**Kick-off: wheeled firefighting robot**

Fire brigades ask for a small radio-controlled carrier that drags a hose to a fire and aims a water monitor while the crew stays back. It carries no water. It works at the jet's range, so close radiant heat isn't part of its duty. It must stand hose spray, grit and wet storage.

**Access**
- Passes a 700 mm doorway with the monitor ahead; at most 1 m long, and 700 mm high without its aerial.
- At most 130 kg, for the loading ramps.
- Clears 75 mm of rubble, and meets a kerb with its tyres first.

**Driving**
- Pulls 750 N of hose on dry concrete; at least 2.5 km/h.
- Each towing point takes 1,200 N.
- A dead robot can be pushed away by hand.

**Water**
- Brigade hose with GM-50 claw couplings (G2 thread).
- At 8 bar at the nozzle: at least 7 L/s standing free, and 18 L/s when the crew has anchored it.
- Standing free, it must not tip at any aim, on ground sloping up to 8 degrees. Less flow is acceptable on a slope.
- Aim: 100 degrees to each side at 20 deg/s; 10 degrees down to 65 up at 10 deg/s. Adjustable from jet to wide cone while running.

**Control and supply**
- The operator drives and aims by picture, also in smoke.
- If the radio link fails, the wheels stop within 1 s and the water within 5 s.
- 24 V, charged in place to EN 62485-2. One charge gives ten minutes of hard pulling, then an hour of aiming.

**Making**
We build 20 a year in our sheet-metal and machine shop. It is a middle-priced product: cost matters, but reliability comes first. There is no budget for moulds or press tools, and we cut no gears. Two fitters assemble it with hand tools.

**Design reasoning**

**What the jet does to a light robot**

I start with recoil, because it can overturn the machine. At 8 bar water leaves at 40 m/s, so 18 L/s pushes back with about 725 N. With the tilt axis 541 mm above the floor and the jet aimed 15 degrees down, the lever about the rear tyres is 593 mm: 430 N m. Holding that by weight alone on half a wheelbase of 229 mm takes 192 kg, and the limit is 130. Ballast is out.

So the nozzle itself limits the free-standing flow. A baffle leaves a gap of 1.55 mm at a 40 mm throat: about 191 mm² x 40 m/s, less 4 per cent for friction, gives 7.3 L/s and 293 N. That tips with about 174 N m. I expect 110 to 115 kg; 110 kg resists with 1,079 N x 0.229 m = 247 N m, a margin of 1.4. It doesn't depend on software, and lasts up to 11.4 bar at the nozzle. A gap of 1.8 mm would give 8.5 L/s, but tip with 200 N m: a margin of 1.2, which 9.8 bar would use up. For an anchored robot the crew moves a 2.8 mm ring from under the screw's head to under the baffle, which opens the gap to 4 mm and gives 18 L/s. Forgotten there, it would overturn a free-standing robot: a flow sensor must hold the valve to 8 L/s unless a switch at each tow eye shows its lashing tight. Through the 4 mm gap that tips with only 85 N m, and a sensor that reads a tenth high still passes 7 L/s. On a slope the controller throttles the valve by an inclinometer and a pressure transmitter, and over 10 degrees it keeps it shut.

**Four wheels that don't steer**

Steered wheels would keep the tyres from scrubbing. But a 390 x 78 mm tyre turned 25 degrees needs 79 mm more room on each side of its middle. Round the same hull the robot would be about 860 mm wide, and the door is 700. I steer by skidding, without suspension.

Turning on the spot drags all four tyres sideways. At a grip of 0.7 that is 755 N on 229 mm, or 173 N m, which asks for 369 N at each side's tyres: 72 N m a side. One 500 W worm gearmotor a side gives 1.6 N m x 30 x 28/12 x 0.72 = 80 N m, and 120 at its current limit. Both sides pull 820 N. The wheels turn at 43 rpm, 3.1 km/h.

Four smaller gearmotors would save chains, but double the gearboxes, brakes and releases. Instead an 08B chain drives the rear axle and a second one ties it to the front axle. If a front wheel wedges against a kerb and takes all 120 N m, the long chain pulls 120/0.0326 = 3.7 kN, about a fifth of its breaking load. A roller takes up its wear. It sits 102 mm from the front axle, where 65 mm of lift takes up 25 mm; at mid-span it would take up 18. The short chain is tensioned by sliding the motor up to 4 mm ahead. It can go back only 2 mm, as the pipe coupling lies 3 mm behind the gearboxes.

Each 25 mm C45 stub axle runs in two 6305 bearings behind a lip seal. Their aluminium housing is bolted through the wall to a welded 8 mm post. One central screw frees a wheel. A worm gearbox with its brake on can't be pushed backwards, so each has a free-wheel clutch, and one knob on the deck opens both through Bowden cables.

**Bringing the jet back to the pan axis**

The simplest monitor is a riser, an elbow, a tilt swivel and another elbow. It puts the nozzle about 198 mm beside the pan axis, where the full jet twists with 144 N m. I take the pipe out to the left and back through the tilt swivel, so the nozzle lies 14 mm from the pan axis: 10 N m. The pipe is 54 x 2 stainless with bought weld elbows.

Both swivels share one design: a stainless spindle with an O-ring, two 61812 bearings and a bought bronze wheel of 56 teeth on a single-start worm. The lead angle of 4.8 degrees lets friction hold the aim without a brake.

- Pan: 35 N m at 23 deg/s, against 10 N m from the jet plus seal drag.
- Tilt: 45 N m at 12 deg/s. The jet's line passes through the axis, so only about 4 N m of weight and the seals resist.
- Bearings: the anchored jet acts 231 mm above the upper pan bearing. That is 167 N m over a spacing of 26 mm, so 6.4 kN, or 7.2 with the jet itself. The static rating is about 11 kN.
- Spray: a 300 N lead-screw actuator slides a sleeve 20 mm over the barrel.

The pan unit hangs under the deck, with only the pipe and its flange above. The monitor comes off by four screws and a plug.

**A hull that the shop can make**

At 20 a year, the flat and folded pieces are laser cut. The hull is a tub of 2.5 mm mild steel with welded end walls. A tube frame would need a watertight skin as well. Welding pulls sheet out of true, so the hull is drilled through the finished 6 mm aluminium deck afterwards. The nose's lower edge is bevelled by 35 mm. A square corner would stand 3 mm outside the tyre's circle; the bevel lies 12 mm inside it. At the rear the hose inlet sits 20 mm deep, in a steel cup welded into the wall. Without the cup, the coupling's cap would touch a kerb over about 120 mm before the tyres do.

Swivels and nozzle are turned and milled, the single-start worms cut as threads on the lathe, the wheels' split rims and the inlet's cup spun. Nose hood and radio cover are printed in PA12, since moulds aren't available. A clear acrylic fender covers the left rear wheel and the back of the front one.

I buy gearmotors, chains, sprockets, worm wheels, bearings, seals, actuator, valve, hose coupling, cameras and radio. A thermal imager and a zoom camera follow the nozzle; lamps and a driving camera look out of the nose. The control board is our own.

**Batteries, gas and leads**

Ten minutes at 60 A and an hour at 7.6 A use 17.6 Ah. Lead-acid gives much less than its rating at such currents, so I take two 12 V, 33 Ah batteries. They lie in the nose, opposite the hose. Charging in place needs 4.4 cm² of vent low and high; I fit 6 cm² at each, the upper one under the nose hood.

Water fills the middle of the pan axis, so no lead can pass there. With 240 degrees of travel a loose harness round the riser does the job of a slip ring. It plugs into the deck and ends at a junction box under the tilt case. Power leads run beside the battery hatch.

The main switch and a lost radio link both drop the contactor and the spring-applied brakes. The water valve closes without power, in 3 s. A rocker switch can't be struck in haste, so a latching mushroom button on the left of the rear wall drops contactor, brakes and water valve together.

**Building and servicing it**

Hull, axle units, valve and drives come first. The pan unit is built and pressure-tested on its feed pipe on the bench, then lowered in. The deck goes on and draws the pan unit up, and only then is the pipe coupling tightened, so it absorbs the weldment's errors. Batteries enter through their hatch, as in service. Monitor, electronics bay, rear lid, fender and wheels follow.

**Against the brief**

- Width 546 mm of 700, length about 861 of 1,000, height 619 of 700 without aerial: met with the nozzle level. Raised to 75 degrees it stands about 770 high, so it must be lowered for transport.
- Mass: about 110 kg by estimate; to be weighed.
- Rubble: met, 86 mm under the motor screws against 75. Kerb: met driving forward, as the tow eyes reach past the tyres only 268 mm up. Not assured in reverse with the cap on: its outermost corner lies √(190² + 38²) = 194 mm from the axle, and the tread 195. A tyre gives more than that 1 mm, so the cap must be flatter or the inlet deeper. Missed in reverse with a hose coupled, which touches first: does the buyer need that?
- Hose pull: drives give 820 N, but grip at 0.7 is only 755 N. To be tested.
- Speed 3.1 km/h against 2.5: met. Pushing a dead robot: the clutches free the wheels, but the force it takes is still to be measured.
- Towing: met; 1,200 N on 132 mm² beside the eye's hole is 9 MPa. The 2.5 mm wall behind it governs: the pull acts 4.25 mm off its middle, which over 44 mm of width gives 111 MPa of bending plus 11 of tension, against a yield point of 235.
- Hose coupling: met, a GM-50 on a G2 thread.
- Flow, 7.3 and 18 L/s: to be tested. At 18 L/s the pipe will lose about 1 bar, so the pump must give more than 8.
- Tipping: margin 1.4 on level ground, if the centre of mass lies midway, which weighing under each wheel must show. Missed if the ring is forgotten under the baffle: 430 N m against 247. For the flow limit I have yet to work out a sensor that reads true in 189 mm of straight pipe behind the valve, and a switch that tells a tight lashing from a slack one. Slopes rely on the controller; to be tested.
- Aim: met, 120 degrees each way at 23 deg/s against 100 at 20, and -15 to +75 at 12 against -10 to +65 at 10. Cone: to be tested.
- Picture in smoke: to be tested.
- Radio loss: to be tested for wheels and water; the valve itself takes 3 s of the 5.
- 24 V and vent area, 6 cm² against 4.4: met. Distance from battery gas to sparks: missed. EN 62485-2 asks 28.8 x ³√(6 x 8 x 33) = 336 mm round a six-cell battery's valves, and the motors' brushes lie nearer; brushless motors or a gas-tight battery box must cure that. Running time, hose spray, grit and wet storage: to be tested.
- Assembly by two fitters with hand tools: to be tried.
- Cost: not costed.

Some weak spots remain. The front sprocket's key is short and heavily loaded when a wheel wedges: 120 N m puts 9.6 kN on 10 x 3 mm of its side, 320 MPa, about where C45 yields. Hub and key must be longer. The worms hold by friction, which shaking may reduce; a run over rough ground must show whether their motors need brakes. The valve's actuator stands 2 mm from the left rear axle's inner bolt, which can be undone only once the valve is out. The right wheels have no fender. Without wheel encoders the operator must steer by eye. The plastic covers won't stand close fire.

Not yet in the model that follows:
- Needed before its release: flow limit, brushless motors or a gas-tight battery box, longer front sprocket hub and key, flatter cap or deeper inlet.
- Can wait for the buyer's answer: kerbs in reverse with a coupled hose.

design.py (build123d, millimetres) builds the pieces and their assembly, and ends with product, the parts list, where each made piece names the folder of its shop programs. Its other words: bodies: what moves as one, the first standing still; joins: how the copies of a body hold; joints: a tree, each at 0 in the pose drawn; stops: copies that meet at the end of a range; couples: gears, screws, belts and cables; rolls: how it runs on the floor; cables: drawn only; order: each copy with the way it comes from, and how far; show: about six seconds of the product at work; along: threaded on before the wire is fixed; yearly: how many are made in a year; spec: the ratings, loads, sizes and flows of such a product; drives: what moves each axis; tools: tool points with their payload. Part 1 of 5:

FILE: design.py
"""Wheeled firefighting robot: a skid-steered carrier for a remote-controlled water monitor."""
import functools
import math

from build123d import *


# Threads: pitch and clearance hole
PITCH = {3: 0.5, 4: 0.7, 5: 0.8, 6: 1.0, 8: 1.25, 10: 1.5}
CLEAR = {3: 3.4, 4: 4.5, 5: 5.5, 6: 6.6, 8: 9.0, 10: 11.0}
CLINCH = {5: (6.4, 8.7, 2), 6: (8.7, 11, 4)}  # shank, body, height
G2_D, G2_PITCH, G2_CORE = 59.6, 2.309, 56.7  # ISO 228 G2
G14_D, G14_PITCH = 13.2, 1.337  # ISO 228 G1/4
POINT = 140  # drill point

# Hull
HULL_W, FLOOR_Z, DECK_Z, REAR_Y, PAN_Y = 350, 95, 330, -335, 45
NOSE_Y, NOSE_BEVEL = 400, 35  # the bevel keeps the nose 12 inside the tyres' circle, clear of a kerb
WALL, DECK_T, FLANGE_W, LEDGE_W = 2.5, 6, 45, 25
DECK_GAP = 2  # to the rear wall; the deck lies over the front wall, and the hull is drilled from it after welding
FOAM_T, GASKET_T, GASKET_GAP = 3, 2.5, 2  # foam and rubber as cut, and both squeezed
STOP_D, SENSOR_HOLE = 10, 11  # rings that carry the screws' clamping past the foam; holes for the pan limit switches
SIDE_X, INNER_X, SOLE_Z = HULL_W / 2, HULL_W / 2 - WALL, FLOOR_Z + WALL
RIM_Z = DECK_Z - DECK_T - GASKET_GAP
MOUTH_X = SIDE_X - FLANGE_W
TUB_Y0, TUB_Y1 = REAR_Y + WALL, NOSE_Y - WALL
SLOPE_Y = NOSE_Y - NOSE_BEVEL - WALL * math.sqrt(2)  # where the bevel's inner face meets the floor's underside
SOLE_END = SLOPE_Y + WALL / math.sqrt(2)
FLANGE_SCREWS, LEDGE_SCREW_X = [(sx * 148, -310 + 135 * k) for sx in (-1, 1) for k in range(6)], 64
DECK_SCREWS = FLANGE_SCREWS + [(sx * LEDGE_SCREW_X, y) for y in (TUB_Y0 + LEDGE_W / 2, TUB_Y1 - LEDGE_W / 2) for sx in (-1, 1)]
MOTOR_NOTCH = (-153, 2, 50)  # in the left flange, it lets the pan motor down into the hull
INLET_CUP, INLET_DEPTH = 100, 20  # the cup sets the hose coupling back, until its cap lies inside the tyres' circle
INLET_Z, INLET_HOLE, INLET_PCD, INLET_FLOAT = 163, 60.5, 76, 2  # the inlet's six screws lie behind the coupling, in slots that let it meet the feed pipe
EYE_T, EYE_R, EYE_HOLE, EYE_AT, EYE_LAP = 6, 22, 22, (NOSE_Y + 16, 290), 50  # for a shackle, to tow the robot or lash it down
RELEASE_AT, RELEASE_STROKE, RELEASE_L = (108, 25), 18, 40  # the knob that frees both gearboxes, in the sector that the loop never sweeps
SWITCH_AT, SWITCH_CUT = (133, 250), (21, 28)
CHARGER_AT, CHARGER_THREAD = (133, 194), 20
BUTTON_AT, BUTTON_THREAD, BUTTON_L = (-133, 288), 22, 38  # the stop button, level with the bay's ports
DRAIN_AT, DRAIN_HOLE = (0, -280), 10
# The batteries are charged in place: EN 62485-2 asks for 4.4 cm2 low down and at the top. Air enters in the side, and leaves through the deck
# under the nose hood, which keeps hose streams off that vent and drains at its foot. Over the electronics only a watertight membrane breathes
VENT_THREAD, VENT_HOLE, VENT_L, SIDE_VENT, DECK_VENT = 40, 40.5, 14, (0, 150), (0, 339)
BREATHER_AT, BREATHER_L = (20, -180), 8
GROMMET_HOLE, GROMMET_BORE = 30, 24

# Lids and covers
LID_W, LID_Y0, LID_Y1, LID_Z, LID_T = 278, -313, -85, 372, 1.5
LID_SIDE, LID_FOOT, LID_SEAT = 16, 21, DECK_Z + GASKET_GAP
LID_SCREWS = [(x, y) for y in (LID_Y0 - 11.5, LID_Y1 + 11.5) for x in (-128, 0, 128)]
SEAM = 0.3  # gap at the folded corners
HATCH_W, HATCH_Y0, HATCH_Y1, POLE_BAY = 254, 126, 273, 24  # room for fingers at both ends of a battery, and for a socket over each pole
PLATE_W, PLATE_Y0, PLATE_Y1, PLATE_T, PLATE_NOTCH = 316, 62, 303, 3, 74.5
PLATE_SCREWS = [(sx * x, y) for sx in (-1, 1) for x, y in ((58, 106), (139, 106), (139, 289))] + [(0, 289)]
HOOD_W, HOOD_Y0, HOOD_L, HOOD_H, HOOD_R, HOOD_BACK_R, HOOD_FRONT_R = 338, 305, 92, 64, 32, 26, 6
HOOD_SCREWS = [(sx * 122, y) for sx in (-1, 1) for y in (339, 377)]
HOOD_EYES, HOOD_EYE_Z, BARREL_D = (-88, 0, 88), 29, 32
HOOD_SLOT, HOOD_SLOT_X, HOOD_SLOT_ZS = (30, 4), 44, (1, 38, 46, 54)  # the lowest pair are drains
HOOD_LEAD_AT, NOSE_LEADS = (-60, 327), [(0, -5 * k, 3.5) for k in (-1, 0, 1)]
SHELL_T = 3  # printed walls
COVER_W, COVER_D, COVER_H, COVER_Y = 172, 62, 207, -276
COVER_BACK_R, COVER_FRONT_R, COVER_TOP_R, COVER_BOW = 24, 12, 10, 5
BAND_H, BAND_OUT, LUG_D, LUG_H, LUG_AT = 11, 1.5, 18, 36, (86, 10)
RADIO_X, RADIO_Y, RADIO_W, RADIO_D, RADIO_PITCH = 46, COVER_Y + 4, 48, 28, 30
RADIO_SCREWS = [(sx * RADIO_X + k * RADIO_PITCH / 2, RADIO_Y) for sx in (-1, 1) for k in (-1, 1)]
COVER_LUGS, COVER_BOSSES = ([(sx * x, y) for sx in (-1, 1)] for x, y in (LUG_AT, (40, -21)))
COVER_SCREWS = [(x, COVER_Y + y) for x, y in COVER_LUGS + COVER_BOSSES]
RADIO_LEADS = [(-4, 0, 4), (4, 0, 4), (0, 7, 3)]  # place in the grommet and diameter
ANTENNA_AT, COIL_Z, COIL_D, COIL_PITCH, COIL_TURNS, WHIP_D = (58, -224), 724, 18, 12, 5, 2.4
ANTENNA_TOP = 950

# Clear fender over the left wheels
FENDER_Z, FENDER_T = 405, 8  # 15 over the knobs
FENDER_SWING = 205  # the scallop is one arc, 8 clear of the swing of the welded pipe loop
FENDER_EDGE = [(-254, -348, 6), (-111, -378, 6), (-135, -238, 4), (-143, -218, 4), (-136, -204, 4), (-136, -60), (-196, 60), (-196, 110, 6), (-266, 110, 12)]
STAY_T, STAY_W, STAY_Z0, STAY_HOLE_Z, STAY_PITCH = 3, 64, 286, 300, 36
STAY_X, STAY_TOP = -SIDE_X - STAY_T / 2, FENDER_Z - STAY_T / 2
# Each stay's place along the hull, its section and its fender screws, from the wall inward. The front one leans out under the loop
STAYS = [(-170, [(0, STAY_Z0), (0, STAY_TOP), (40, STAY_TOP)], 23), (PAN_Y, [(0, STAY_Z0), (0, STAY_TOP - 32), (-32, STAY_TOP), (-72, STAY_TOP)], -55)]
FENDER_SCREWS = [(STAY_X + x, y + k * STAY_PITCH / 2) for y, _, x in STAYS for k in (-1, 1)]
STAY_SCREWS = [(y + k * STAY_PITCH / 2, STAY_HOLE_Z) for y, *_ in STAYS for k in (-1, 1)]

# Wheels: 2.50-10 tyres on 1.85 x 10 split rims, 254 bead seat, 47 between the flanges
CHAIN_P, ROLLER_D, CHAIN_GAP, LINK_H, LINK_T, TOOTH_W = 12.7, 8.5, 7.75, 11.8, 3, 7.2  # ISO 606 08B-1
SPAN_LINKS = 36
AXLE_Y, AXLE_Z, WHEEL_X = SPAN_LINKS * CHAIN_P / 2, 195, 234
CORNERS = [(-1, -1), (-1, 1), (1, -1), (1, 1)]
RIM_R, BEAD_R, RIM_HALF, RIM_T, RIM_BEND, WELL_R, WELL_H = 140, 127, 25.5, 2, 4, 104, 12
CROWN_R, KNOB_ROWS, KNOB_H, KNOB_L = 186, 44, 9, 14
VALVE_R, VALVE_D = 116, 8
WHEEL_PCD, WHEEL_BOLTS, STUD_D, STUD_HOLE = 172, 5, 6, 6.2  # five studs hold the wheel to its hub, five more only join its halves
BOSS_D, BOSS_L, STAR_T, STAR_HUB_R, STAR_ARM = 40, 28, 8, 36, 22
BOSS_X = WHEEL_X - RIM_T - STAR_T - 2

# Axle units
AXLE_D, COLLAR_D, SLIP, GRIP = 25, 35, 0.04, 0.01
B6305, B61812, B6001, B6901 = (25, 62, 17), (60, 78, 10), (12, 28, 8), (12, 24, 6)  # bore, outside, width
LIP_SEAL = (COLLAR_D, 47, 7)
SPACER_L, SPROCKET_L, END_WASHER = 8, 22, (36, 6)
HOUSING_D, HOUSING_PILOT, HOUSING_FLANGE, HOUSING_FLANGE_T, HOUSING_L, HOUSING_PCD = 76, 70, 114, 8, 50, 94
POST_T, POST_W, POST_BORE = 8, 64, 54
STACK_L = 2 * B6305[2] + SPACER_L
LINK_X = INNER_X - SPACER_L - SPROCKET_L
DRIVE_X = LINK_X - SPROCKET_L
AXLE_KEY, AXLE_KEY_DEPTH, HUB_KEY_DEPTH = (8, 7), 4, 3.3  # DIN 6885
SHORT_KEY_L, LONG_KEY_L, HUB_KEY_L, AXLE_TAP = 18, 40, 22, 20
AXLE_END = BOSS_X + BOSS_L - 0.5

# Traction drives
LINK_TEETH, DRIVE_TEETH, MOTOR_TEETH, DRIVE_CENTRES = 16, 28, 12, 96
MOTOR_Y, GEARBOX_X, GEARBOX_W, GEARBOX_PCD, WORM_DROP = -AXLE_Y + DRIVE_CENTRES, 69, 74, 75, 40
TRACTION_D, TRACTION_L, BRAKE_L, STUB_D, STUB_L = 80, 205, 40, 18, 20
MOUNT_T, MOUNT_BEND, MOUNT_W, MOUNT_TOP, MOUNT_BORE, MOUNT_ENDS, MOUNT_SLIDE = 8, 10, 84, 42, 40, (-58, 96), (-2, 4)  # the pipe coupling lies 3 behind the gearboxes
MOUNT_X, MOUNT_TOE = GEARBOX_X + GEARBOX_W / 2, INNER_X - 3
MOUNT_HOLES = [(MOUNT_TOE - 10.5, y) for y in (-46, 60, 84)]  # close to the side wall, which takes the chain's tipping moment
MOUNT_SCREWS = [(sx * x, MOTOR_Y + y) for sx in (-1, 1) for x, y in MOUNT_HOLES]
CLUTCH_AT, CLUTCH_ARM, CLUTCH_SWING, CLUTCH_POST = (58, 14), 32, 32, 92  # the gearbox's free-wheel lever, and the stop of its Bowden cable
pitch_radius = lambda teeth: CHAIN_P / 2 / math.sin(math.pi / teeth)
# A roller lifts the link chain's upper run, the slack one going ahead: its full lift takes up 25, almost two links
IDLER_D, IDLER_L, IDLER_PIN, IDLER_Y, IDLER_LIFT = 40, 26.5, 20, 127, 65
IDLER_Z = AXLE_Z + pitch_radius(LINK_TEETH) - LINK_H / 2 - IDLER_D / 2
SLIDER_T, SLIDER_W, SLIDER_ENDS, SLIDER_PITCH, SLIDER_BOLT_Z, BOLT_NECK = 8, 80, (-70, 22), 60, 210, 8.4
SLIDER_BOLTS = [(IDLER_Y + k * SLIDER_PITCH / 2, SLIDER_BOLT_Z) for k in (-1, 1)]

# Batteries
# They are sold to +-2 on each size. They stand between two rails, a slotted stop pushes them against the tray's lips, and a webbing strap holds them down
BATTERY, BATTERY_YS, POLE_AT, POLE_H, FUSE = (195, 130, 165), (197, 327), (76, 44), 8, (22, 22, 12)
PACK_Y0, PACK_Y1 = BATTERY_YS[0] - BATTERY[1] / 2, BATTERY_YS[1] + BATTERY[1] / 2
TRAY_T, TRAY_W, TRAY_LIP, TRAY_H, TRAY_X = 2, 184, 15, 31, 125  # it stands on two legs, above the nose's bevel
TRAY_Y0, TRAY_Y1 = PACK_Y0 - 8, PACK_Y1 - 2 * TRAY_T
BATTERY_Z = SOLE_Z + TRAY_H
RAIL, RAIL_X, RAIL_Y = (170, TRAY_LIP, 3), 100, 265
BACKSTOP_T, BACKSTOP_H, BACKSTOP_FOOT, BACKSTOP_SLIDE = 3, 25, (18, 36), 5
BACKSTOP_SCREWS = [(sx * 111, PACK_Y0 + 20) for sx in (-1, 1)]
STRAP_T, STRAP_W = 1.2, 38

# Electronics bay
BAY_W, BAY_Y0, BAY_Y1, BAY_Z, BAY_T, BAY_LIP = 224, -300, -115, 250, 2, 22
BAY_FLOOR = BAY_Z + BAY_T
BAY_SCREWS = [(sx * (BAY_W / 2 + 11), y) for sx in (-1, 1) for y in (-270, -145)]
PORT_Z, FRONT_PORTS, REAR_PORTS = 288, (-84, -22, 16, 86), (-56, -92)
SIDE_PORT = (-138, 304)
BOARD, BOARD_AT, STANDOFF_L = (100, 156, 1.6), (-56, -210), 12
BOARD_HOLES = [(sx * 45, y) for sx in (-1, 1) for y in (-73, 0, 73)]
BOARD_Z = BAY_Z + STANDOFF_L
DRIVER, DRIVER_AT = (90, 60, 24), (54, -190)
CONTACTOR, CONTACTOR_AT = (46, 40, 40), (78, -268)
HOLDER, HOLDER_AT, HOLDER_POST = (24, 60, 28), (26, -265), 23  # of the control fuse
UNIT_SCREWS = [(at[0] + k * x, at[1] + k * y) for at, x, y in ((DRIVER_AT, 35, 0), (CONTACTOR_AT, 15, 0), (HOLDER_AT, 0, 20)) for k in (-1, 1)]

# Waterway: 54 x 2 tube, weld elbows of two radii
PIPE_D, BORE_D, LONG_R, SHORT_R, RING_L = 54, 50, 70, 50, 20
LOOP_X, PAN_POSE, TILT_POSE = 192, -8, 4
PAN_RANGE, TILT_RANGE, SPRAY_STROKE = (-120, 120), (-15, 75), 20
NIPPLE_NECK, NIPPLE_SEAT, NIPPLE_L, NIPPLE_D = 6, 18, 40, 66
INLET_D, INLET_T, INLET_L, INLET_RELIEF, SPANNER = 88, 8, 27, 7, 70  # flange, each threaded end, and the nozzle's width over flats
SOCKET_DEPTH = 24  # of hose coupling and valve: each closes on its seal alone, and stands clear of wall and flange
VALVE_D0, VALVE_BODY, VALVE_LENGTH, DISC_Z = 72, 92, 81.5, 37.5
GRIP_D, GRIP_L, GRIP_GAP = 72, 61, 4  # the pipe coupling takes up the welded feed pipe's errors of length and angle
TAPPING_Y, TAPPING_D, TAPPING_Z, TAPPING_L = -48, 18.5, 24.5, 14  # the pressure transmitter's socket
TIE_Z, TIE_W = 481, 4.8

# Swivel unit of pan and tilt; heights along the flow
INLET_WELD, SOCKET_Z, CASE_Z0, CASE_Z1, LID_TOP, OUTLET_WELD = -6, 2, 12, 57, 65, 72
WORM_Z, WHEEL_W, WHEEL_HUB, WHEEL_HUB_D = 38, 14, 16, 66
WHEEL_BORE = B61812[0] + 0.1  # it passes over a bearing seat
LOW_BEARING, HIGH_BEARING = WORM_Z - WHEEL_HUB / 2 - B61812[2], WORM_Z + WHEEL_HUB / 2
SEAL_D, CORD, SEAL_GROOVE, SEAL_Z, DUST_Z, SHOULDER_D = 55, 2.5, 3.4, 8.5, 60.5, 66
SOCKET_BORE = 55.5  # 0.3 clear of the spindle, which the jet and the fits move by 0.15: only the O-ring touches it
WEEP_AT, WEEP_D, BARB_L, HOSE_D = (0, -33.5), 3, 14, 6  # what passes the O-ring runs off here, ahead of the bearings
CIRCLIP_T, CIRCLIP_GROOVE, CIRCLIP_LAND = 2, 57, 4.6  # DIN 471
WHEEL_KEY, WHEEL_KEY_DEPTH, WHEEL_KEYWAY = (5, 5), 3, 2.3  # DIN 6885
MODULE, WHEEL_TEETH, WORM_PD, WORM_HALF, WORM_NECK, PRESSURE_ANGLE, BACKLASH = 1.5, 56, 18, 15, 14, 20, 0.15
WORM_LEAD = math.pi * MODULE
LEAD_ANGLE = math.degrees(math.atan(MODULE / WORM_PD))
WHEEL_R = MODULE * WHEEL_TEETH / 2
WORM_V = WHEEL_R + WORM_PD / 2
CASE_HALF, CASE_TOP, CASE_R, CAVITY_D = 57, 78, 8, 90
TIES = [(51 * math.cos(math.radians(a)), 51 * math.sin(math.radians(a))) for a in (20, 160, 220, 320)]
SENSORS, SENSOR_TIP, SENSOR_L = [(-50, -42), (50, -42)], 75, 35
FLAG_Z, FLAG_T, FLAG_R, FLAG_RING = SENSOR_TIP + 1, 3, 70, 68
SENSOR_R, TILT_VANE, OVERRUN = math.hypot(*SENSORS[0]), 11, 3  # each axis meets a hard stop OVERRUN degrees past its limit switch
FINGER_W, FINGER_R, FINGER_TIP, STOP_R, STOP_HEAD = 20, 48, 67, 50, 10
STOP_ANGLE = (TILT_RANGE[1] - TILT_RANGE[0]) / 2 + OVERRUN + math.degrees(math.asin((FINGER_W + STOP_HEAD) / 2 / STOP_R))
TILT_STOPS = [(STOP_R * math.cos(math.radians(STOP_ANGLE)), s * STOP_R * math.sin(math.radians(STOP_ANGLE))) for s in (-1, 1)]
# The pan unit hangs under the deck by its cover; the loop is bolted to its spindle from above
PAN_COVER_R, PAN_PCD, NUT_ROOM, PAN_FLANGE_R, PAN_FLANGE_T, PAN_HOLE = 76, 128, 17, 48, 6.5, 98
SPIGOT_D, SPIGOT_L, SEAL_POCKET, DISC_R, DISC_T, DISC_POCKET = 64, 3, 57, 73, 8, (23, 12, 4)
PAN_LIFT = 7  # of the loop's low run, whose welds hold +-2: it passes 9 over the rear lid
COLLAR_T, COLLAR_OUT, V_RING, V_RING_STRETCH = 3, 72, (6, 6.8, 9), 1.2  # a V-ring under the flag's brim runs on a raised collar, and keeps run-off out of the pan unit
LOOP_SCREWS = [(sx * 22, sy * 34.5) for sx in (-1, 1) for sy in (-1, 1)]  # their heads pass beside the elbow
PAN_PIN, PAN_PIN_R, PAN_PIN_Z, PAN_PIN_DEPTH, PAN_SLOT = (6, 14), 40, 61.5, 4.5, (6.4, 4)  # the pin clocks the loop, and is the hard stop
CAP, CAP_HOLES = (54, 38, 3), [(sx * 21, sy * 14) for sx in (-1, 1) for sy in (-1, 1)]
WORM_TAIL, WORM_SHOULDER, WORM_NOSE, TONGUE_W, SLOT_DEPTH, PIN_Z, PIN_D = -73, 36, 50, 4, 7, -64.5, 3
SLOT_W = TONGUE_W + 0.1  # the motor's tongue floats in the worm's slot, since each runs in its own bearings
WORM_CLIP, WORM_CLIP_D = 1, 11.5  # DIN 471 12 x 1: with the shoulder it locks the pan worm to its thrust bearing, as the handwheel does the tilt worm
JUNCTION_HOLES, JUNCTION_Z = (-20, 20), 30
# Handwheel and motor, on the two ends of the worm
HAND_D, HAND_L, HAND_T, HAND_HUB, HAND_RIBS, HAND_RIB_W, HAND_RIM, HAND_DISH = 52, 23, 12, 18, 5, 2.5, 2.5, 3
AIM_D, AIM_L, AIM_FLANGE = 42, 92, 4
TILT_CAP = [(-52, 52, 2), (-20, 52, 6), (26, 32, 2), (26, -19, 2), (-6, -33, 3), (-16, -33, 3), (-32, -19, 6), (-52, -19, 2)]  # upward and to the left from the worm
CLIP_SCREWS = [(-8, 36), (-10, -26)]
# The pan worm's extension, to a handwheel outside the right wall
SHAFT_D, SHAFT_HOLE, CUP_BORE, CUP_START, CUP_SLOT, BUSH_L, BUSH_T, BUSH_PITCH = 16, 20, 12.4, 60, (3.4, 9), 13, 7, 38
PAN_Z = DECK_Z - DECK_T - LID_TOP
LOW_Z, UPRIGHT_L = PAN_Z + OUTLET_WELD + PAN_LIFT + LONG_R, RING_L - PAN_LIFT
TILT_Z = LOW_Z + LONG_R + UPRIGHT_L + SHORT_R
STRAIGHT_L = LOOP_X - 2 * LONG_R
TILT_X = -LOOP_X + SHORT_R - INLET_WELD
VALVE_Y = TUB_Y0 + INLET_DEPTH + INLET_T + INLET_L + GASKET_GAP - SOCKET_DEPTH
FEED_Y0 = VALVE_Y + VALVE_LENGTH + GRIP_GAP
FEED_L = PAN_Y - LONG_R - FEED_Y0
SHAFT_AT = (PAN_Y - WORM_V, PAN_Z + WORM_Z)
BUSH_SCREWS = [(SHAFT_AT[0] + k * BUSH_PITCH / 2, SHAFT_AT[1]) for k in (-1, 1)]
LEAK_AT = (0, PAN_Y - WEEP_AT[1])
PLUG_AT, PLUG_Z, PLUG_L = (104, -30), 29, 36  # in the sector that the loop never sweeps, and above the pan flag
# Connectors of the control board, from its middle
JACKS = {"supply": (30, -64), "switch": (6, -64), "charger": (-6, -64), "coil": (40, -42), "driver": (40, -14), "receiver": (-38, -46), "video": (-38, -26),
         "monitor power": (-32, 38), "monitor signals": (-24, 52), "nose": (-28, 64), "pan": (34, 38), "limits": (34, 52), "brakes": (34, 64),
         "valve": (-34, -66), "pressure": (-19, 73), "stop": (-42, -62)}
JACK_Z = BOARD_Z + BOARD[2] + 7

# Nozzle; lengths from the outlet elbow
EAR_T, NUT_D, NUT_END = 4, 74, 56
BODY_Z0, BARREL, MOUTH_Z, THROAT_D, CONE, JET_GAP = NIPPLE_SEAT + EAR_T, 58, 150, 40, 60, 1.55
# The gap under the baffle limits the jet, whatever valve and controller do: 7.3 L/s at 8 bar push back with 293 N, 541 above the floor.
# On a slope the controller, by its inclinometer and the pressure transmitter, throttles the valve; over 10 deg it keeps it shut.
# For a robot that is lashed down by its tow eyes, the flow ring goes from under the screw's head to under the baffle: gap 4, 18 L/s, 725 N.
# The valve shuts without power, radio link or pressure signal.
FLOW_RING = 2.8
WASHER_T = 1.6  # ISO 7089, M6 and M8
SPIDER_Z, SPIDER_T, SPIDER_D, STEM_D, BAFFLE_D, BAFFLE_TOP = NIPPLE_L + GASKET_GAP, 6, 56.4, 12, 50, 160
THROAT_Z, SLEEVE_RING_Z = MOUTH_Z - 3, 136
GUIDE_ZS, GUIDE_W, GUIDE_T, FLATS_L = (104, 145), 4, 1.5, 18  # the sleeve slides on two PTFE bands, and would jam only at a friction of 0.36
cone_rise = lambda r: r / math.tan(math.radians(CONE))
BAFFLE_Z = round(THROAT_Z + JET_GAP / math.sin(math.radians(CONE)) - cone_rise((THROAT_D - STEM_D) / 2), 1)
SLEEVE_D, SLEEVE_Z, SLEEVE_L, YOKE_T, YOKE_PCD, YOKE_TAP = 74, 100, 74, 4, 66.5, 9
RAM_X, RAM_UP, RAM_W, RAM_BOX, RAM_TUBE, RAM_CAN, RAM_CAN_L = 57, 44, 38, 24, 26, 36, 76
RAM_SCREWS = [(RAM_X, -y) for y in (20, 50)]
RAM_PLUG_D, RAM_PLUG_Z = 14, 12

# Pods, which follow the nozzle; x from the pan axis, y and z from the tilt axis
NOZZLE_X, POD_T, POD_BEND, POD_Z = TILT_X + OUTLET_WELD + SHORT_R, 5, 6.5, -47  # their bracket's base hangs under the nozzle
FOOT_W, FOOT_Y = 48, 28  # the actuator plate's foot, which carries it
FOOT_SCREWS = [(NOZZLE_X + x, y) for x in (-15, 15) for y in (37, 53)]
NOTCH_X, NOTCH_Y, POD_FRONT, RISER_Y = -68, 174, 214, 153  # the bracket reaches round the tilt motor, and stays behind the spray
CAMERA, CAMERA_X, CAMERA_Y, SHELF_Z, SHELF_X = (92, 80, 62), -175, 65, -18, (-200, -148)
CAMERA_SCREWS = [(CAMERA_X + k * 15, CAMERA_Y + 40) for k in (-1, 1)]
IMAGER_D, IMAGER_L, IMAGER_AT = 34, 62, (-222, 60, -37)
LAMP_D, LAMP_L, LAMP_AT = 70, 70, (49, 20, -103)

# Junction box, from the middle of the tilt case's underside. It runs forward under the case
JUNCTION, JUNCTION_Y, JUNCTION_WALL, JUNCTION_LID, GLAND_DROP = (65, 115, 40), 19.5, 3, 4, 26
JUNCTION_SCREWS = [(sx * (JUNCTION[0] / 2 - 5), JUNCTION_Y + sy * (JUNCTION[1] / 2 - 5)) for sx, sy in CORNERS]
GLAND_SIZES = {12: (15, 16.7, 22, 8), 20: (24, 24, 28, 9)}  # across flats, cap, height, thread
GLANDS = {"actuator": (1, -17), "camera": (1, 5), "imager": (1, 27), "rear switch": (-1, 35), "front switch": (-1, 57)}  # side, and place along it
HARNESS_GLAND = (7, -18)


# ---------------------------------------------------------------- modelling aids
def outline(points, plane=Plane.XY):
    """A closed sketch through points (x, y), or (x, y, corner radius)."""
    with BuildSketch() as sketch:
        Polygon(*[p[:2] for p in points], align=None)
        for x, y, *radius in points:
            if radius:
                fillet(sketch.vertices().sort_by_distance((x, y, 0))[0], radius[0])
    return plane * sketch.sketch


def bent(points, t, r, plane=Plane.XY):
    """The section of a sheet of thickness t along a middle line, with the inside radius r at each bend."""
    middle, sides = [Vector(*p) for p in points], {1: [], -1: []}
    for k, here in enumerate(middle):
        ways = [(b - a).normalized() for a, b in zip(middle, middle[1:])][max(k - 1, 0):k + 1]
        turn = ways[0].cross(ways[-1]).Z
        across = Vector(0, 0, 1).cross(ways[0] + ways[-1]) / (1 + ways[0].dot(ways[-1]))
        for side, found in sides.items():
            p = here + across * (side * t / 2)
            found.append((p.X, p.Y, r if turn * side > 0 else r + t) if len(ways) > 1 else (p.X, p.Y))
    return outline(sides[1] + sides[-1][::-1], plane)


def chamfered(profile):
    """A turned profile of (r, z) or (r, z, chamfer), with each chamfer as two points."""
    out = []
    for before, here, after in zip([profile[-1], *profile], profile, [*profile[1:], profile[0]]):
        for other in (before, after) if len(here) > 2 else ():
            share = here[2] / math.dist(here[:2], other[:2])
            out.append((here[0] + (other[0] - here[0]) * share, here[1] + (other[1] - here[1]) * share))
        out += [here] * (len(here) == 2)
    return out


def turned(profile, mode=Mode.ADD):
    revolve(outline(chamfered(profile), Plane.XZ), Axis.Z, mode=mode)


def ring(bore, outside, z0, z1, edge=0.3):
    return [(bore / 2, z0, edge), (outside / 2, z0, edge), (outside / 2, z1, edge), (bore / 2, z1, edge)]


def circle_of(d, count, start=0):
    return [(d / 2 * math.cos(a), d / 2 * math.sin(a)) for a in (math.radians(start + 360 * k / count) for k in range(count))]


def face_at(origin, out):
    """A plane on a face whose outward normal is out."""
    return Plane(origin, z_dir=out)


def rod(d, origin, way, length, mode=Mode.ADD):
    add(Solid.make_cylinder(d / 2, length, face_at(origin, way)), mode=mode)


def holes(d, places, way, depth):
    add([Solid.make_cylinder(d / 2, depth, face_at(p, way)) for p in places], mode=Mode.SUBTRACT)


def drilled_depth(d, depth):
    return depth + 3 * PITCH[d]


def blind_threads(d, places, way, depth):
    """Tapped holes of that full thread depth, on a core that runs three pitches further and ends in the drill's point."""
    core, end = (d - PITCH[d]) / 2, drilled_depth(d, depth)
    shape = [(0, 0), (d / 2, 0), (d / 2, depth), (core, depth), (core, end), (0, end + core / math.tan(math.radians(POINT / 2)))]
    hole = Solid.revolve(outline(shape, Plane.XZ).face(), 360, Axis.Z)
    add([face_at(p, way) * hole for p in places], mode=Mode.SUBTRACT)


def drilled_hole(d, depth):
    section = outline([(0, 0), (d / 2, 0), (d / 2, depth), (0, depth + d / 2 / math.tan(math.radians(POINT / 2)))], Plane.XZ)
    return Solid.revolve(section.face(), 360, Axis.Z)


def on_z(spots, z):
    return [(x, y, z) for x, y in spots]


def block(x, y, z, mode=Mode.ADD):
    """A box between the pairs of coordinates x, y and z."""
    add(Solid.make_box(*(abs(b - a) for a, b in (x, y, z)), Plane((min(x), min(y), min(z)))), mode=mode)


def key_seat(width, length, z, floor):
    """A DIN 6885 keyway on the +X side of a shaft along Z."""
    with BuildSketch(Plane.YZ.offset(floor)) as slot:
        with Locations((0, z)):
            SlotOverall(length, width, rotation=90)
    extrude(slot.sketch, 10, mode=Mode.SUBTRACT)


def spanner_flats(z):
    for s in (-1, 1):
        block((s * SPANNER / 2, s * SPANNER), (-SPANNER, SPANNER), z, Mode.SUBTRACT)


X, Y, Z = (1, 0, 0), (0, 1, 0), (0, 0, 1)
LEFT, BACK, DOWN = (-1, 0, 0), (0, -1, 0), (0, 0, -1)
BASE = (Align.CENTER, Align.CENTER, Align.MIN)
HOUSING_HOLES = circle_of(HOUSING_PCD, 4, 45)
GEARBOX_HOLES = circle_of(GEARBOX_PCD, 4, 45)
WHEEL_HOLES = circle_of(WHEEL_PCD, WHEEL_BOLTS)
RIM_HOLES = circle_of(WHEEL_PCD, WHEEL_BOLTS, 180)
YOKE_HOLES = circle_of(YOKE_PCD, 3, 60)
PAN_SCREWS = circle_of(PAN_PCD, 6)
INLET_SCREWS, INLET_TAPS = circle_of(INLET_PCD, 6), circle_of(INLET_PCD, 12)


# ---------------------------------------------------------------- hull
def make_tub():
    x, low, high = SIDE_X - WALL / 2, FLOOR_Z + WALL / 2, RIM_Z - WALL / 2
    with BuildPart() as tub:
        section = bent([(-MOUTH_X, high), (-x, high), (-x, low), (x, low), (x, high), (MOUTH_X, high)], WALL, WALL, Plane.XZ.offset(-TUB_Y0))
        extrude(section, TUB_Y1 - TUB_Y0, dir=Y)
        holes(HOUSING_PILOT + 0.4, [(-SIDE_X, sy * AXLE_Y, AXLE_Z) for sy in (-1, 1)], X, HULL_W)
        holes(CLEAR[8], [(-SIDE_X, sy * AXLE_Y + y, AXLE_Z + z) for sy in (-1, 1) for y, z in HOUSING_HOLES], X, HULL_W)
        for y, z in SLIDER_BOLTS:
            half = BOLT_NECK / 2 + 0.2
            block((-SIDE_X, SIDE_X), (y - half, y + half), (z - half, z + half), Mode.SUBTRACT)
        for d, spots in ((VENT_HOLE, [SIDE_VENT]), (SHAFT_HOLE, [SHAFT_AT]), (CLINCH[5][0], BUSH_SCREWS)):
            holes(d, [(SIDE_X, y, z) for y, z in spots], LEFT, WALL)
        step, knee = SOLE_Z + WALL + 1, FLOOR_Z + TUB_Y1 - SLOPE_Y
        bevel = [(SOLE_END, FLOOR_Z), (NOSE_Y, FLOOR_Z), (NOSE_Y, knee + 5), (TUB_Y1, knee + 5), (TUB_Y1, knee, WALL), (SLOPE_Y + step - FLOOR_Z, step), (SOLE_END, step)]
        extrude(outline(bevel, Plane.YZ), SIDE_X, both=True, mode=Mode.SUBTRACT)
        deep, y0, y1 = MOTOR_NOTCH
        extrude(outline([(0, y0), (0, y1), (deep, y1, 5), (deep, y0, 5)], Plane.XY.offset(RIM_Z)), WALL, dir=DOWN, mode=Mode.SUBTRACT)
        holes(CLINCH[6][0], [(-SIDE_X, y, z) for y, z in STAY_SCREWS], X, WALL)
        holes(CLINCH[5][0], on_z(FLANGE_SCREWS, RIM_Z), DOWN, WALL)
        holes(DRAIN_HOLE, on_z([DRAIN_AT, LEAK_AT], FLOOR_Z), Z, WALL)
        with BuildSketch(Plane.XY.offset(FLOOR_Z)):  # the motors slide to tension their chains
            with Locations(*[(x, y + sum(MOUNT_SLIDE) / 2) for x, y in MOUNT_SCREWS]):
                SlotOverall(CLEAR[8] + MOUNT_SLIDE[1] - MOUNT_SLIDE[0], CLEAR[8], rotation=90)
        extrude(amount=WALL, mode=Mode.SUBTRACT)
    return tub.part


def make_rear_wall():
    with BuildPart() as wall:
        with BuildSketch():
            add(outline([(-SIDE_X, FLOOR_Z, 2 * WALL), (SIDE_X, FLOOR_Z, 2 * WALL), (SIDE_X, DECK_Z, 2), (-SIDE_X, DECK_Z, 2)]))
            with Locations((0, INLET_Z)):
                Circle(INLET_CUP / 2, mode=Mode.SUBTRACT)
            with Locations(BUTTON_AT):
                Circle(BUTTON_THREAD / 2 + 0.25, mode=Mode.SUBTRACT)
            with Locations(SWITCH_AT):
                Rectangle(*SWITCH_CUT, mode=Mode.SUBTRACT)
            with Locations(CHARGER_AT):
                Circle(CHARGER_THREAD / 2 + 0.25, mode=Mode.SUBTRACT)
        extrude(amount=WALL)
    return wall.part


def make_inlet_cup():  # spun, and welded behind the rear wall; z = 0 is its floor's outer face
    side = (INLET_CUP + WALL) / 2
    with BuildPart() as cup:
        revolve(bent([(INLET_HOLE / 2, -WALL / 2), (side, -WALL / 2), (side, INLET_DEPTH - WALL)], WALL, WALL, Plane.XZ), Axis.Z)
        with BuildSketch(Plane.XY.offset(-WALL)):
            with Locations(*INLET_SCREWS):
                SlotCenterToCenter(2 * INLET_FLOAT, CLEAR[5], rotation=90)
        extrude(amount=WALL, mode=Mode.SUBTRACT)
    return cup.part


def make_front_wall():
    y, foot = NOSE_Y - WALL / 2, (SOLE_END + WALL / math.sqrt(8), FLOOR_Z + WALL / math.sqrt(8))
    with BuildPart() as wall:
        extrude(bent([(y, RIM_Z), (y, foot[1] + y - foot[0]), foot], WALL, WALL, Plane.YZ), SIDE_X, both=True)
        corners = wall.edges().filter_by(lambda e: abs(e.length - WALL) < 0.01).group_by(Axis.Z)
        fillet(corners[0] + corners[-1], 2)
    return wall.part


def make_ledge():  # carries the deck gasket across an end wall
    with BuildPart() as ledge:
        with BuildSketch():
            Rectangle(2 * MOUTH_X, LEDGE_W, align=(Align.CENTER, Align.MIN))
        extrude(amount=WALL)
        holes(CLINCH[5][0], [(sx * LEDGE_SCREW_X, LEDGE_W / 2, 0) for sx in (-1, 1)], Z, WALL)
    return ledge.part


def make_tow_eye():  # lapped onto the side wall
    with BuildPart() as eye:
        with BuildSketch():
            root = NOSE_Y - EYE_LAP - EYE_AT[0]
            add(outline([(root, -EYE_R, 4), (0, -EYE_R), (0, EYE_R), (root, EYE_R, 4)]))
            Circle(EYE_R)
            Circle(EYE_HOLE / 2, mode=Mode.SUBTRACT)
        extrude(amount=EYE_T)
    return eye.part


def make_battery_tray():  # the strap passes between its two lips
    x, y, z, front = TRAY_X - TRAY_T / 2, PACK_Y1 + TRAY_T / 2, TRAY_H - TRAY_T / 2, SOLE_END - 8
    with BuildPart() as tray:
        extrude(bent([(-x, 0), (-x, z), (x, z), (x, 0)], TRAY_T, TRAY_T, Plane.XZ.offset(-TRAY_Y0)), front - TRAY_Y0, dir=Y)
        block((-TRAY_W / 2, TRAY_W / 2), (front, TRAY_Y1), (TRAY_H - TRAY_T, TRAY_H))
        for s in (-1, 1):
            lip = bent([(TRAY_Y1, z), (y, z), (y, TRAY_H + TRAY_LIP)], TRAY_T, TRAY_T, Plane.YZ.offset(s * TRAY_W / 2))
            extrude(lip, (TRAY_W - STRAP_W) / 2 - 5, dir=(-s, 0, 0))
        holes(CLINCH[6][0], on_z(BACKSTOP_SCREWS, TRAY_H), DOWN, TRAY_T)
    return tray.part


def make_battery_rail():  # welded to the tray on its outer side
    length, high, t = RAIL
    with BuildPart() as rail:
        extrude(outline([(-length / 2, 0), (length / 2, 0), (length / 2, high, 5), (-length / 2, high, 5)]), t)
    return rail.part


def make_battery_stop():  # its feet lie beside the rear battery, under the hatch
    t, (width, length), (x, y) = BACKSTOP_T, BACKSTOP_FOOT, BACKSTOP_SCREWS[1]
    with BuildPart() as stop:
        block((-x - width / 2, x + width / 2), (PACK_Y0 - t, PACK_Y0), (2 * t + 1, BACKSTOP_H))
        for s in (-1, 1):
            foot = bent([(PACK_Y0 - t / 2, BACKSTOP_H), (PACK_Y0 - t / 2, t / 2), (PACK_Y0 + length, t / 2)], t, t, Plane.YZ.offset(s * x))
            extrude(foot, width / 2, both=True)
        with BuildSketch():
            with Locations(*BACKSTOP_SCREWS):
                SlotCenterToCenter(2 * BACKSTOP_SLIDE, CLEAR[6], rotation=90)
        extrude(amount=t, mode=Mode.SUBTRACT)
    return stop.part


DECK_SENSORS = [(-u, PAN_Y - v) for u, v in SENSORS]
DECK_TAPS = {5: LID_SCREWS + PLATE_SCREWS + BAY_SCREWS, 4: HOOD_SCREWS}
DECK_PAN_SCREWS = [(x, PAN_Y + y) for x, y in PAN_SCREWS]
sink = lambda d: 2.24 * d  # ISO 10642


def hatch_opening():
    """The rear battery lifts straight out; the front one, its poles freed through the two bays, slides back once the strap is undone."""
    with BuildSketch() as opening:
        with Locations((0, (HATCH_Y0 + HATCH_Y1) / 2)):
            RectangleRounded(HATCH_W, HATCH_Y1 - HATCH_Y0, 6)
        with Locations(*[(sx * POLE_AT[0], HATCH_Y1) for sx in (-1, 1)]):
            SlotCenterToCenter(2 * (BATTERY_YS[1] - POLE_AT[1] - HATCH_Y1), POLE_BAY, rotation=90)
    return opening.sketch


def make_deck():
    with BuildPart() as deck:
        with BuildSketch():
            add(outline([(x, y, 2) for x, y in ((-SIDE_X, TUB_Y0 + DECK_GAP), (SIDE_X, TUB_Y0 + DECK_GAP), (SIDE_X, NOSE_Y), (-SIDE_X, NOSE_Y))]))
            with Locations((0, (BAY_Y0 + BAY_Y1) / 2)):
                RectangleRounded(BAY_W + 5, BAY_Y1 - BAY_Y0 + 8, 3, mode=Mode.SUBTRACT)
            add(hatch_opening(), mode=Mode.SUBTRACT)
        extrude(amount=DECK_T)
        holes(PAN_HOLE, [(0, PAN_Y, 0)], Z, DECK_T)
        holes(SENSOR_HOLE, on_z(DECK_SENSORS, 0), Z, DECK_T)
        holes(GROMMET_HOLE, on_z([HOOD_LEAD_AT], 0), Z, DECK_T)
        holes(20.5, on_z([PLUG_AT, RELEASE_AT], 0), Z, DECK_T)
        holes(VENT_HOLE, on_z([DECK_VENT], 0), Z, DECK_T)
        holes(CLEAR[6], on_z(DECK_PAN_SCREWS, 0), Z, DECK_T)
        for d, spots in DECK_TAPS.items():
            holes(d, on_z(spots, 0), Z, DECK_T)
        with Locations(*on_z(DECK_SCREWS, DECK_T)):
            CounterSinkHole(CLEAR[5] / 2, sink(5) / 2, counter_sink_angle=90)
    return deck.part


def make_pan_collar():  # notched for the limit switches
    with BuildPart() as collar:
        with BuildSketch():
            Circle(COLLAR_OUT)
            Circle(PAN_HOLE / 2, mode=Mode.SUBTRACT)
            for x, y in DECK_SENSORS:
                with Locations(Rot(0, 0, math.degrees(math.atan2(y - PAN_Y, x))) * Pos(SENSOR_R + 5, 0)):
                    SlotCenterToCenter(10, SENSOR_HOLE + 3, mode=Mode.SUBTRACT)
        extrude(amount=COLLAR_T)
        holes(CLEAR[6], on_z(PAN_SCREWS, 0), Z, COLLAR_T)
    return collar.part


def make_deck_gasket():
    length = TUB_Y1 - TUB_Y0
    with BuildPart() as gasket:
        with BuildSketch():
            with Locations((0, (TUB_Y0 + TUB_Y1) / 2)):
                RectangleRounded(HULL_W - 4 * WALL, length - 1, 3)
                RectangleRounded(2 * MOUTH_X + 6, length - 2 * LEDGE_W + 2, 3, mode=Mode.SUBTRACT)
        extrude(amount=FOAM_T)
        holes(STOP_D + 0.4, on_z(DECK_SCREWS, 0), Z, FOAM_T)
        holes(8, on_z(LID_SCREWS[:3] + [p for p in PLATE_SCREWS if abs(p[0]) > MOUTH_X], 0), Z, FOAM_T)
    return gasket.part


def make_rear_lid():
    t, x, low, high = LID_T, LID_W / 2, LID_SEAT + LID_T / 2, LID_Z - LID_T / 2
    y0, y1, m = LID_Y0, LID_Y1, LID_T / 2
    with BuildPart() as lid:
        across = [(-x - LID_SIDE, low), (m - x, low), (m - x, high), (x - m, high), (x - m, low), (x + LID_SIDE, low)]
        extrude(bent(across, t, t, Plane.XZ.offset(-y0 - 2 * t)), y1 - y0 - 4 * t, dir=Y)
        along = [(y0 - LID_FOOT, low), (y0 + m, low), (y0 + m, high), (y1 - m, high), (y1 - m, low), (y1 + LID_FOOT, low)]
        extrude(bent(along, t, t, Plane.YZ), x - 2 * t, both=True)
        upright, flat = (LID_SEAT + 2 * t, LID_Z - 2 * t), (LID_SEAT, LID_SEAT + t)
        for s in (-1, 1):  # walls and flanges run on into the corners
            block((s * x, s * (x - t)), (y0 + t + SEAM, y1 - t - SEAM), upright)
            block((s * (x + t), s * (x + LID_SIDE)), (y0 - LID_FOOT + 3, y1 + LID_FOOT - 3), flat)
        for y, s in ((y0, -1), (y1, 1)):
            block((t + SEAM - x, x - t - SEAM), (y, y - s * t), upright)
            block((2 * SEAM - x - t, x + t - 2 * SEAM), (y + s * t, y + s * LID_FOOT), flat)
        holes(6, on_z(LID_SCREWS, LID_SEAT), Z, t)
        holes(CLEAR[4], on_z(COVER_SCREWS + RADIO_SCREWS, LID_Z), DOWN, t)
        holes(GROMMET_HOLE, [(0, RADIO_Y, LID_Z)], DOWN, t)
        holes(CLEAR[10], on_z([ANTENNA_AT], LID_Z), DOWN, t)
        holes(12.2, on_z([BREATHER_AT], LID_Z), DOWN, t)
    return lid.part


def make_lid_gasket():
    with BuildPart() as gasket:
        with BuildSketch():
            with Locations((0, (LID_Y0 + LID_Y1) / 2)):
                RectangleRounded(LID_W + 2 * LID_SIDE - 4, LID_Y1 - LID_Y0 + 2 * LID_FOOT - 2, 3)
                RectangleRounded(LID_W, LID_Y1 - LID_Y0, 3, mode=Mode.SUBTRACT)
        extrude(amount=FOAM_T)
        holes(STOP_D + 0.4, on_z(LID_SCREWS, 0), Z, FOAM_T)
    return gasket.part


def hatch_outline():
    with BuildSketch() as sketch:
        with Locations((0, (PLATE_Y0 + PLATE_Y1) / 2)):
            RectangleRounded(PLATE_W, PLATE_Y1 - PLATE_Y0, 14)
        with Locations((0, PAN_Y)):
            Circle(PLATE_NOTCH, mode=Mode.SUBTRACT)
        fillet([v for v in sketch.vertices() if abs(v.X) < PLATE_NOTCH + 1 and v.Y < PLATE_Y0 + 1], 5)
        with Locations(*PLATE_SCREWS):
            Circle(CLEAR[5] / 2, mode=Mode.SUBTRACT)
    return sketch.sketch


def make_battery_lid():
    with BuildPart() as lid:
        extrude(hatch_outline(), PLATE_T)
    return lid.part


def make_hatch_gasket():
    with BuildPart() as gasket:
        with BuildSketch():
            add(hatch_outline())
            with Locations((0, PLATE_Y1)):
                Rectangle(HATCH_W + 44, PLATE_Y1 - HATCH_Y0 + 30, align=(Align.CENTER, Align.MAX), mode=Mode.INTERSECT)
            add(hatch_opening(), mode=Mode.SUBTRACT)
        extrude(amount=FOAM_T)
        holes(STOP_D + 0.4, on_z(PLATE_SCREWS, 0), Z, FOAM_T)
    return gasket.part


def cowl(wall):
    """The nose hood's body, made smaller all round by wall."""
    x, z = HOOD_W / 2 - wall, HOOD_H - wall
    with BuildPart() as body:
        section = outline([(-x, 0), (x, 0), (x, z, HOOD_R - wall), (-x, z, HOOD_R - wall)], Plane.XZ.offset(-HOOD_Y0 - wall))
        extrude(section, HOOD_L - 2 * wall, dir=Y)
        for end, radius in ((0, HOOD_BACK_R), (-1, HOOD_FRONT_R)):
            fillet([e for e in body.faces().sort_by(Axis.Y)[end].edges() if e.center().Z > 1], radius - wall)
    return body.part


INSERT_D, INSERT_L = 5, 8  # M4 heat-set insert


def make_nose_hood():
    with BuildPart() as hood:
        add(cowl(0))
        add(cowl(SHELL_T), mode=Mode.SUBTRACT)
        for at in on_z(HOOD_SCREWS, 0):  # screwed down from above, as it covers screws of the deck
            rod(11, at, Z, HOOD_H - 1)
        holes(5, on_z(HOOD_SCREWS, 0), Z, HOOD_H)
        holes(BARREL_D + 0.6, [(x, HOOD_Y0 + HOOD_L, HOOD_EYE_Z) for x in HOOD_EYES], BACK, SHELL_T)
        with BuildSketch(Plane.XZ.offset(-HOOD_Y0 - HOOD_L)):
            with Locations(*[(sx * HOOD_SLOT_X, z) for sx in (-1, 1) for z in HOOD_SLOT_ZS]):
                SlotOverall(*HOOD_SLOT)
        extrude(amount=SHELL_T, mode=Mode.SUBTRACT)
    return hood.part


def cover_plan(grow):
    """The radio cover from above: a flat front and a bowed back."""
    x, y = COVER_W / 2 + grow, COVER_D / 2 + grow
    with BuildSketch() as plan:
        with BuildLine():
            Polyline((-x, 2 * COVER_BOW - y), (-x, y), (x, y), (x, 2 * COVER_BOW - y))
            ThreePointArc((x, 2 * COVER_BOW - y), (0, -y), (-x, 2 * COVER_BOW - y))
        make_face()
        fillet(plan.vertices().group_by(Axis.Y)[0], COVER_BACK_R + grow)
        fillet(plan.vertices().group_by(Axis.Y)[-1], COVER_FRONT_R + grow)
    return plan.sketch


def dome(wall):
    with BuildPart() as body:
        extrude(cover_plan(-wall), COVER_H - wall, dir=Z)
        fillet(body.faces().sort_by(Axis.Z)[-1].edges(), COVER_TOP_R - wall)
    return body.part


def make_radio_cover():
    with BuildPart() as lug:
        Cylinder(LUG_D / 2, LUG_H, align=BASE)
        fillet(lug.edges().sort_by(Axis.Z)[-1], 4)
    with BuildPart() as cover:
        add(dome(0))
        extrude(cover_plan(BAND_OUT), BAND_H, dir=Z)
        add(dome(SHELL_T), mode=Mode.SUBTRACT)
        with Locations(*COVER_LUGS):
            add(lug.part)
        for at in on_z(COVER_BOSSES, 0):
            rod(12, at, Z, 14)
        holes(INSERT_D, on_z(COVER_LUGS + COVER_BOSSES, 0), Z, INSERT_L + 3)
    return cover.part


def make_fender():
    with BuildPart() as fender:
        with BuildSketch():
            add(outline(FENDER_EDGE))
            with Locations((0, PAN_Y)):
                Circle(FENDER_SWING, mode=Mode.SUBTRACT)
        extrude(amount=FENDER_T)
        holes(7.5, on_z(FENDER_SCREWS, 0), Z, FENDER_T)
    return fender.part

def fender_stay(section, screws):
    with BuildPart() as stay:
        extrude(bent(section, STAY_T, STAY_T, Plane.XZ), STAY_W / 2, both=True)
        holes(CLEAR[6], [(-STAY_T / 2, k * STAY_PITCH / 2, STAY_HOLE_Z) for k in (-1, 1)], X, STAY_T)
        holes(CLINCH[6][0], [(screws, k * STAY_PITCH / 2, FENDER_Z) for k in (-1, 1)], DOWN, STAY_T)
    return stay.part


def make_fender_stay():
    return fender_stay(*STAYS[0][1:])


def make_front_stay():
    return fender_stay(*STAYS[1][1:])


STANDOFFS = [(BOARD_AT[0] + x, BOARD_AT[1] + y) for x, y in BOARD_HOLES]


def make_electronics_bay():  # hangs in the deck; the rear lid closes it
    t, m, x, y0, y1 = BAY_T, BAY_T / 2, BAY_W / 2, BAY_Y0, BAY_Y1
    low, high, brim = BAY_Z + m, DECK_Z + m, DECK_Z - 2
    with BuildPart() as bay:
        across = [(-x - BAY_LIP, high), (m - x, high), (m - x, low), (x - m, low), (x - m, high), (x + BAY_LIP, high)]
        extrude(bent(across, t, t, Plane.XZ.offset(-y0 - 2 * t)), y1 - y0 - 4 * t, dir=Y)
        extrude(bent([(y0 + m, brim), (y0 + m, low), (y1 - m, low), (y1 - m, brim)], t, t, Plane.YZ), x - 2 * t, both=True)
        upright = (BAY_Z + 2 * t, brim)
        for s, y in ((-1, y0), (1, y1)):
            block((s * x, s * (x - t)), (y0 + t + SEAM, y1 - t - SEAM), upright)
            block((t + SEAM - x, x - t - SEAM), (y, y - s * t), upright)
        holes(CLEAR[5], on_z(BAY_SCREWS, DECK_Z), Z, t)
        holes(CLEAR[4], on_z(UNIT_SCREWS, BAY_Z), Z, t)
        holes(4.2, on_z(STANDOFFS, BAY_Z), Z, t)
        holes(GROMMET_HOLE, [(px, y1, PORT_Z) for px in FRONT_PORTS], BACK, t)
        holes(GROMMET_HOLE, [(px, y0, PORT_Z) for px in REAR_PORTS], Y, t)
        holes(GROMMET_HOLE, [(x, *SIDE_PORT)], LEFT, t)
    return bay.part


def make_control_board():
    with BuildPart() as board:
        with BuildSketch():
            Rectangle(*BOARD[:2])
        extrude(amount=BOARD[2])
        holes(3.2, on_z(BOARD_HOLES, 0), Z, BOARD[2])
    return board.part


# ---------------------------------------------------------------- running gear
AXLE_SEAT_R, SEAL_END = (B6305[1] - GRIP) / 2, STACK_L + LIP_SEAL[2]
HOUSING = [(AXLE_SEAT_R, 0, 0.5), (HOUSING_PILOT / 2, 0, 0.5), (HOUSING_PILOT / 2, WALL), (HOUSING_FLANGE / 2, WALL, 0.5),
           (HOUSING_FLANGE / 2, WALL + HOUSING_FLANGE_T, 0.5), (HOUSING_D / 2, WALL + HOUSING_FLANGE_T, 0.8), (HOUSING_D / 2, HOUSING_L, 2),
           (BOSS_D / 2 + 2, HOUSING_L), (BOSS_D / 2 + 2, SEAL_END), (LIP_SEAL[1] / 2, SEAL_END), (LIP_SEAL[1] / 2, STACK_L, 0.5), (AXLE_SEAT_R, STACK_L)]
INNER_SPACER = ring(AXLE_D + 0.1, COLLAR_D, 0, SPACER_L)
OUTER_SPACER = ring(POST_BORE, B6305[1] - 0.2, 0, SPACER_L)
BOSS = ring(AXLE_D, BOSS_D, 0, BOSS_L, 0.6)
IDLER = ring(IDLER_PIN + 0.2, IDLER_D, 0, IDLER_L - 0.5, 1)
IDLER_SLEEVE = [(4.25, 0), (IDLER_PIN / 2, 0, 0.3), (IDLER_PIN / 2, IDLER_L, 0.3), (4.25, IDLER_L)]


def make_axle_housing():
    with BuildPart() as housing:
        turned(HOUSING)
        holes(CLEAR[8], on_z(HOUSING_HOLES, WALL), Z, HOUSING_FLANGE_T)
    return housing.part


def make_axle_post():  # welded to wall, floor and top flange, it carries the axle's moments and keeps the inner bearing in
    low, high = SOLE_Z + WALL - AXLE_Z, RIM_Z - 2 * WALL - AXLE_Z
    with BuildPart() as post:
        with BuildSketch():
            Circle(HOUSING_FLANGE / 2 + 2)
            with Locations(((low + high) / 2, 0)):
                Rectangle(high - low, POST_W)
        extrude(amount=POST_T)
        holes(POST_BORE, [(0, 0, 0)], Z, POST_T)
        holes(8, on_z(HOUSING_HOLES, 0), Z, POST_T)
    return post.part


def axle_profile(start):
    seat, slip, collar = (AXLE_D + GRIP) / 2, (AXLE_D - SLIP) / 2, INNER_X + STACK_L
    return [(0, start + 0.5), (slip, start + 0.5, 1), (slip, INNER_X - 2), (seat, INNER_X - 1), (seat, collar), (COLLAR_D / 2, collar, 0.8),
            (COLLAR_D / 2, BOSS_X, 0.5), (slip, BOSS_X), (slip, AXLE_END, 1), (0, AXLE_END)]


def axle_keys(start):
    """Middle and length of the sprocket key and of the hub key."""
    span = LINK_X + SPROCKET_L - start
    return [(start + span / 2, LONG_KEY_L if span > SPROCKET_L else SHORT_KEY_L), (BOSS_X + BOSS_L / 2, HUB_KEY_L)]


def axle(start):
    with BuildPart() as shaft:
        turned(axle_profile(start))
        for z, length in axle_keys(start):
            key_seat(AXLE_KEY[0], length, z, AXLE_D / 2 - AXLE_KEY_DEPTH)
        blind_threads(10, [(0, 0, start + 0.5)], Z, AXLE_TAP)
        blind_threads(10, [(0, 0, AXLE_END)], DOWN, AXLE_TAP)
    return shaft.part


def make_rear_axle():
    return axle(DRIVE_X)


def make_front_axle():
    return axle(LINK_X)


def lathe_piece(profile):
    with BuildPart() as piece:
        turned(profile)
    return piece.part


def make_inner_spacer():
    return lathe_piece(INNER_SPACER)


def make_outer_spacer():
    return lathe_piece(OUTER_SPACER)


def washer(bore, outside, t):
    with BuildPart() as disc:
        Cylinder(outside / 2, t, align=BASE)
        holes(bore, [(0, 0, 0)], Z, t)
    return disc.part
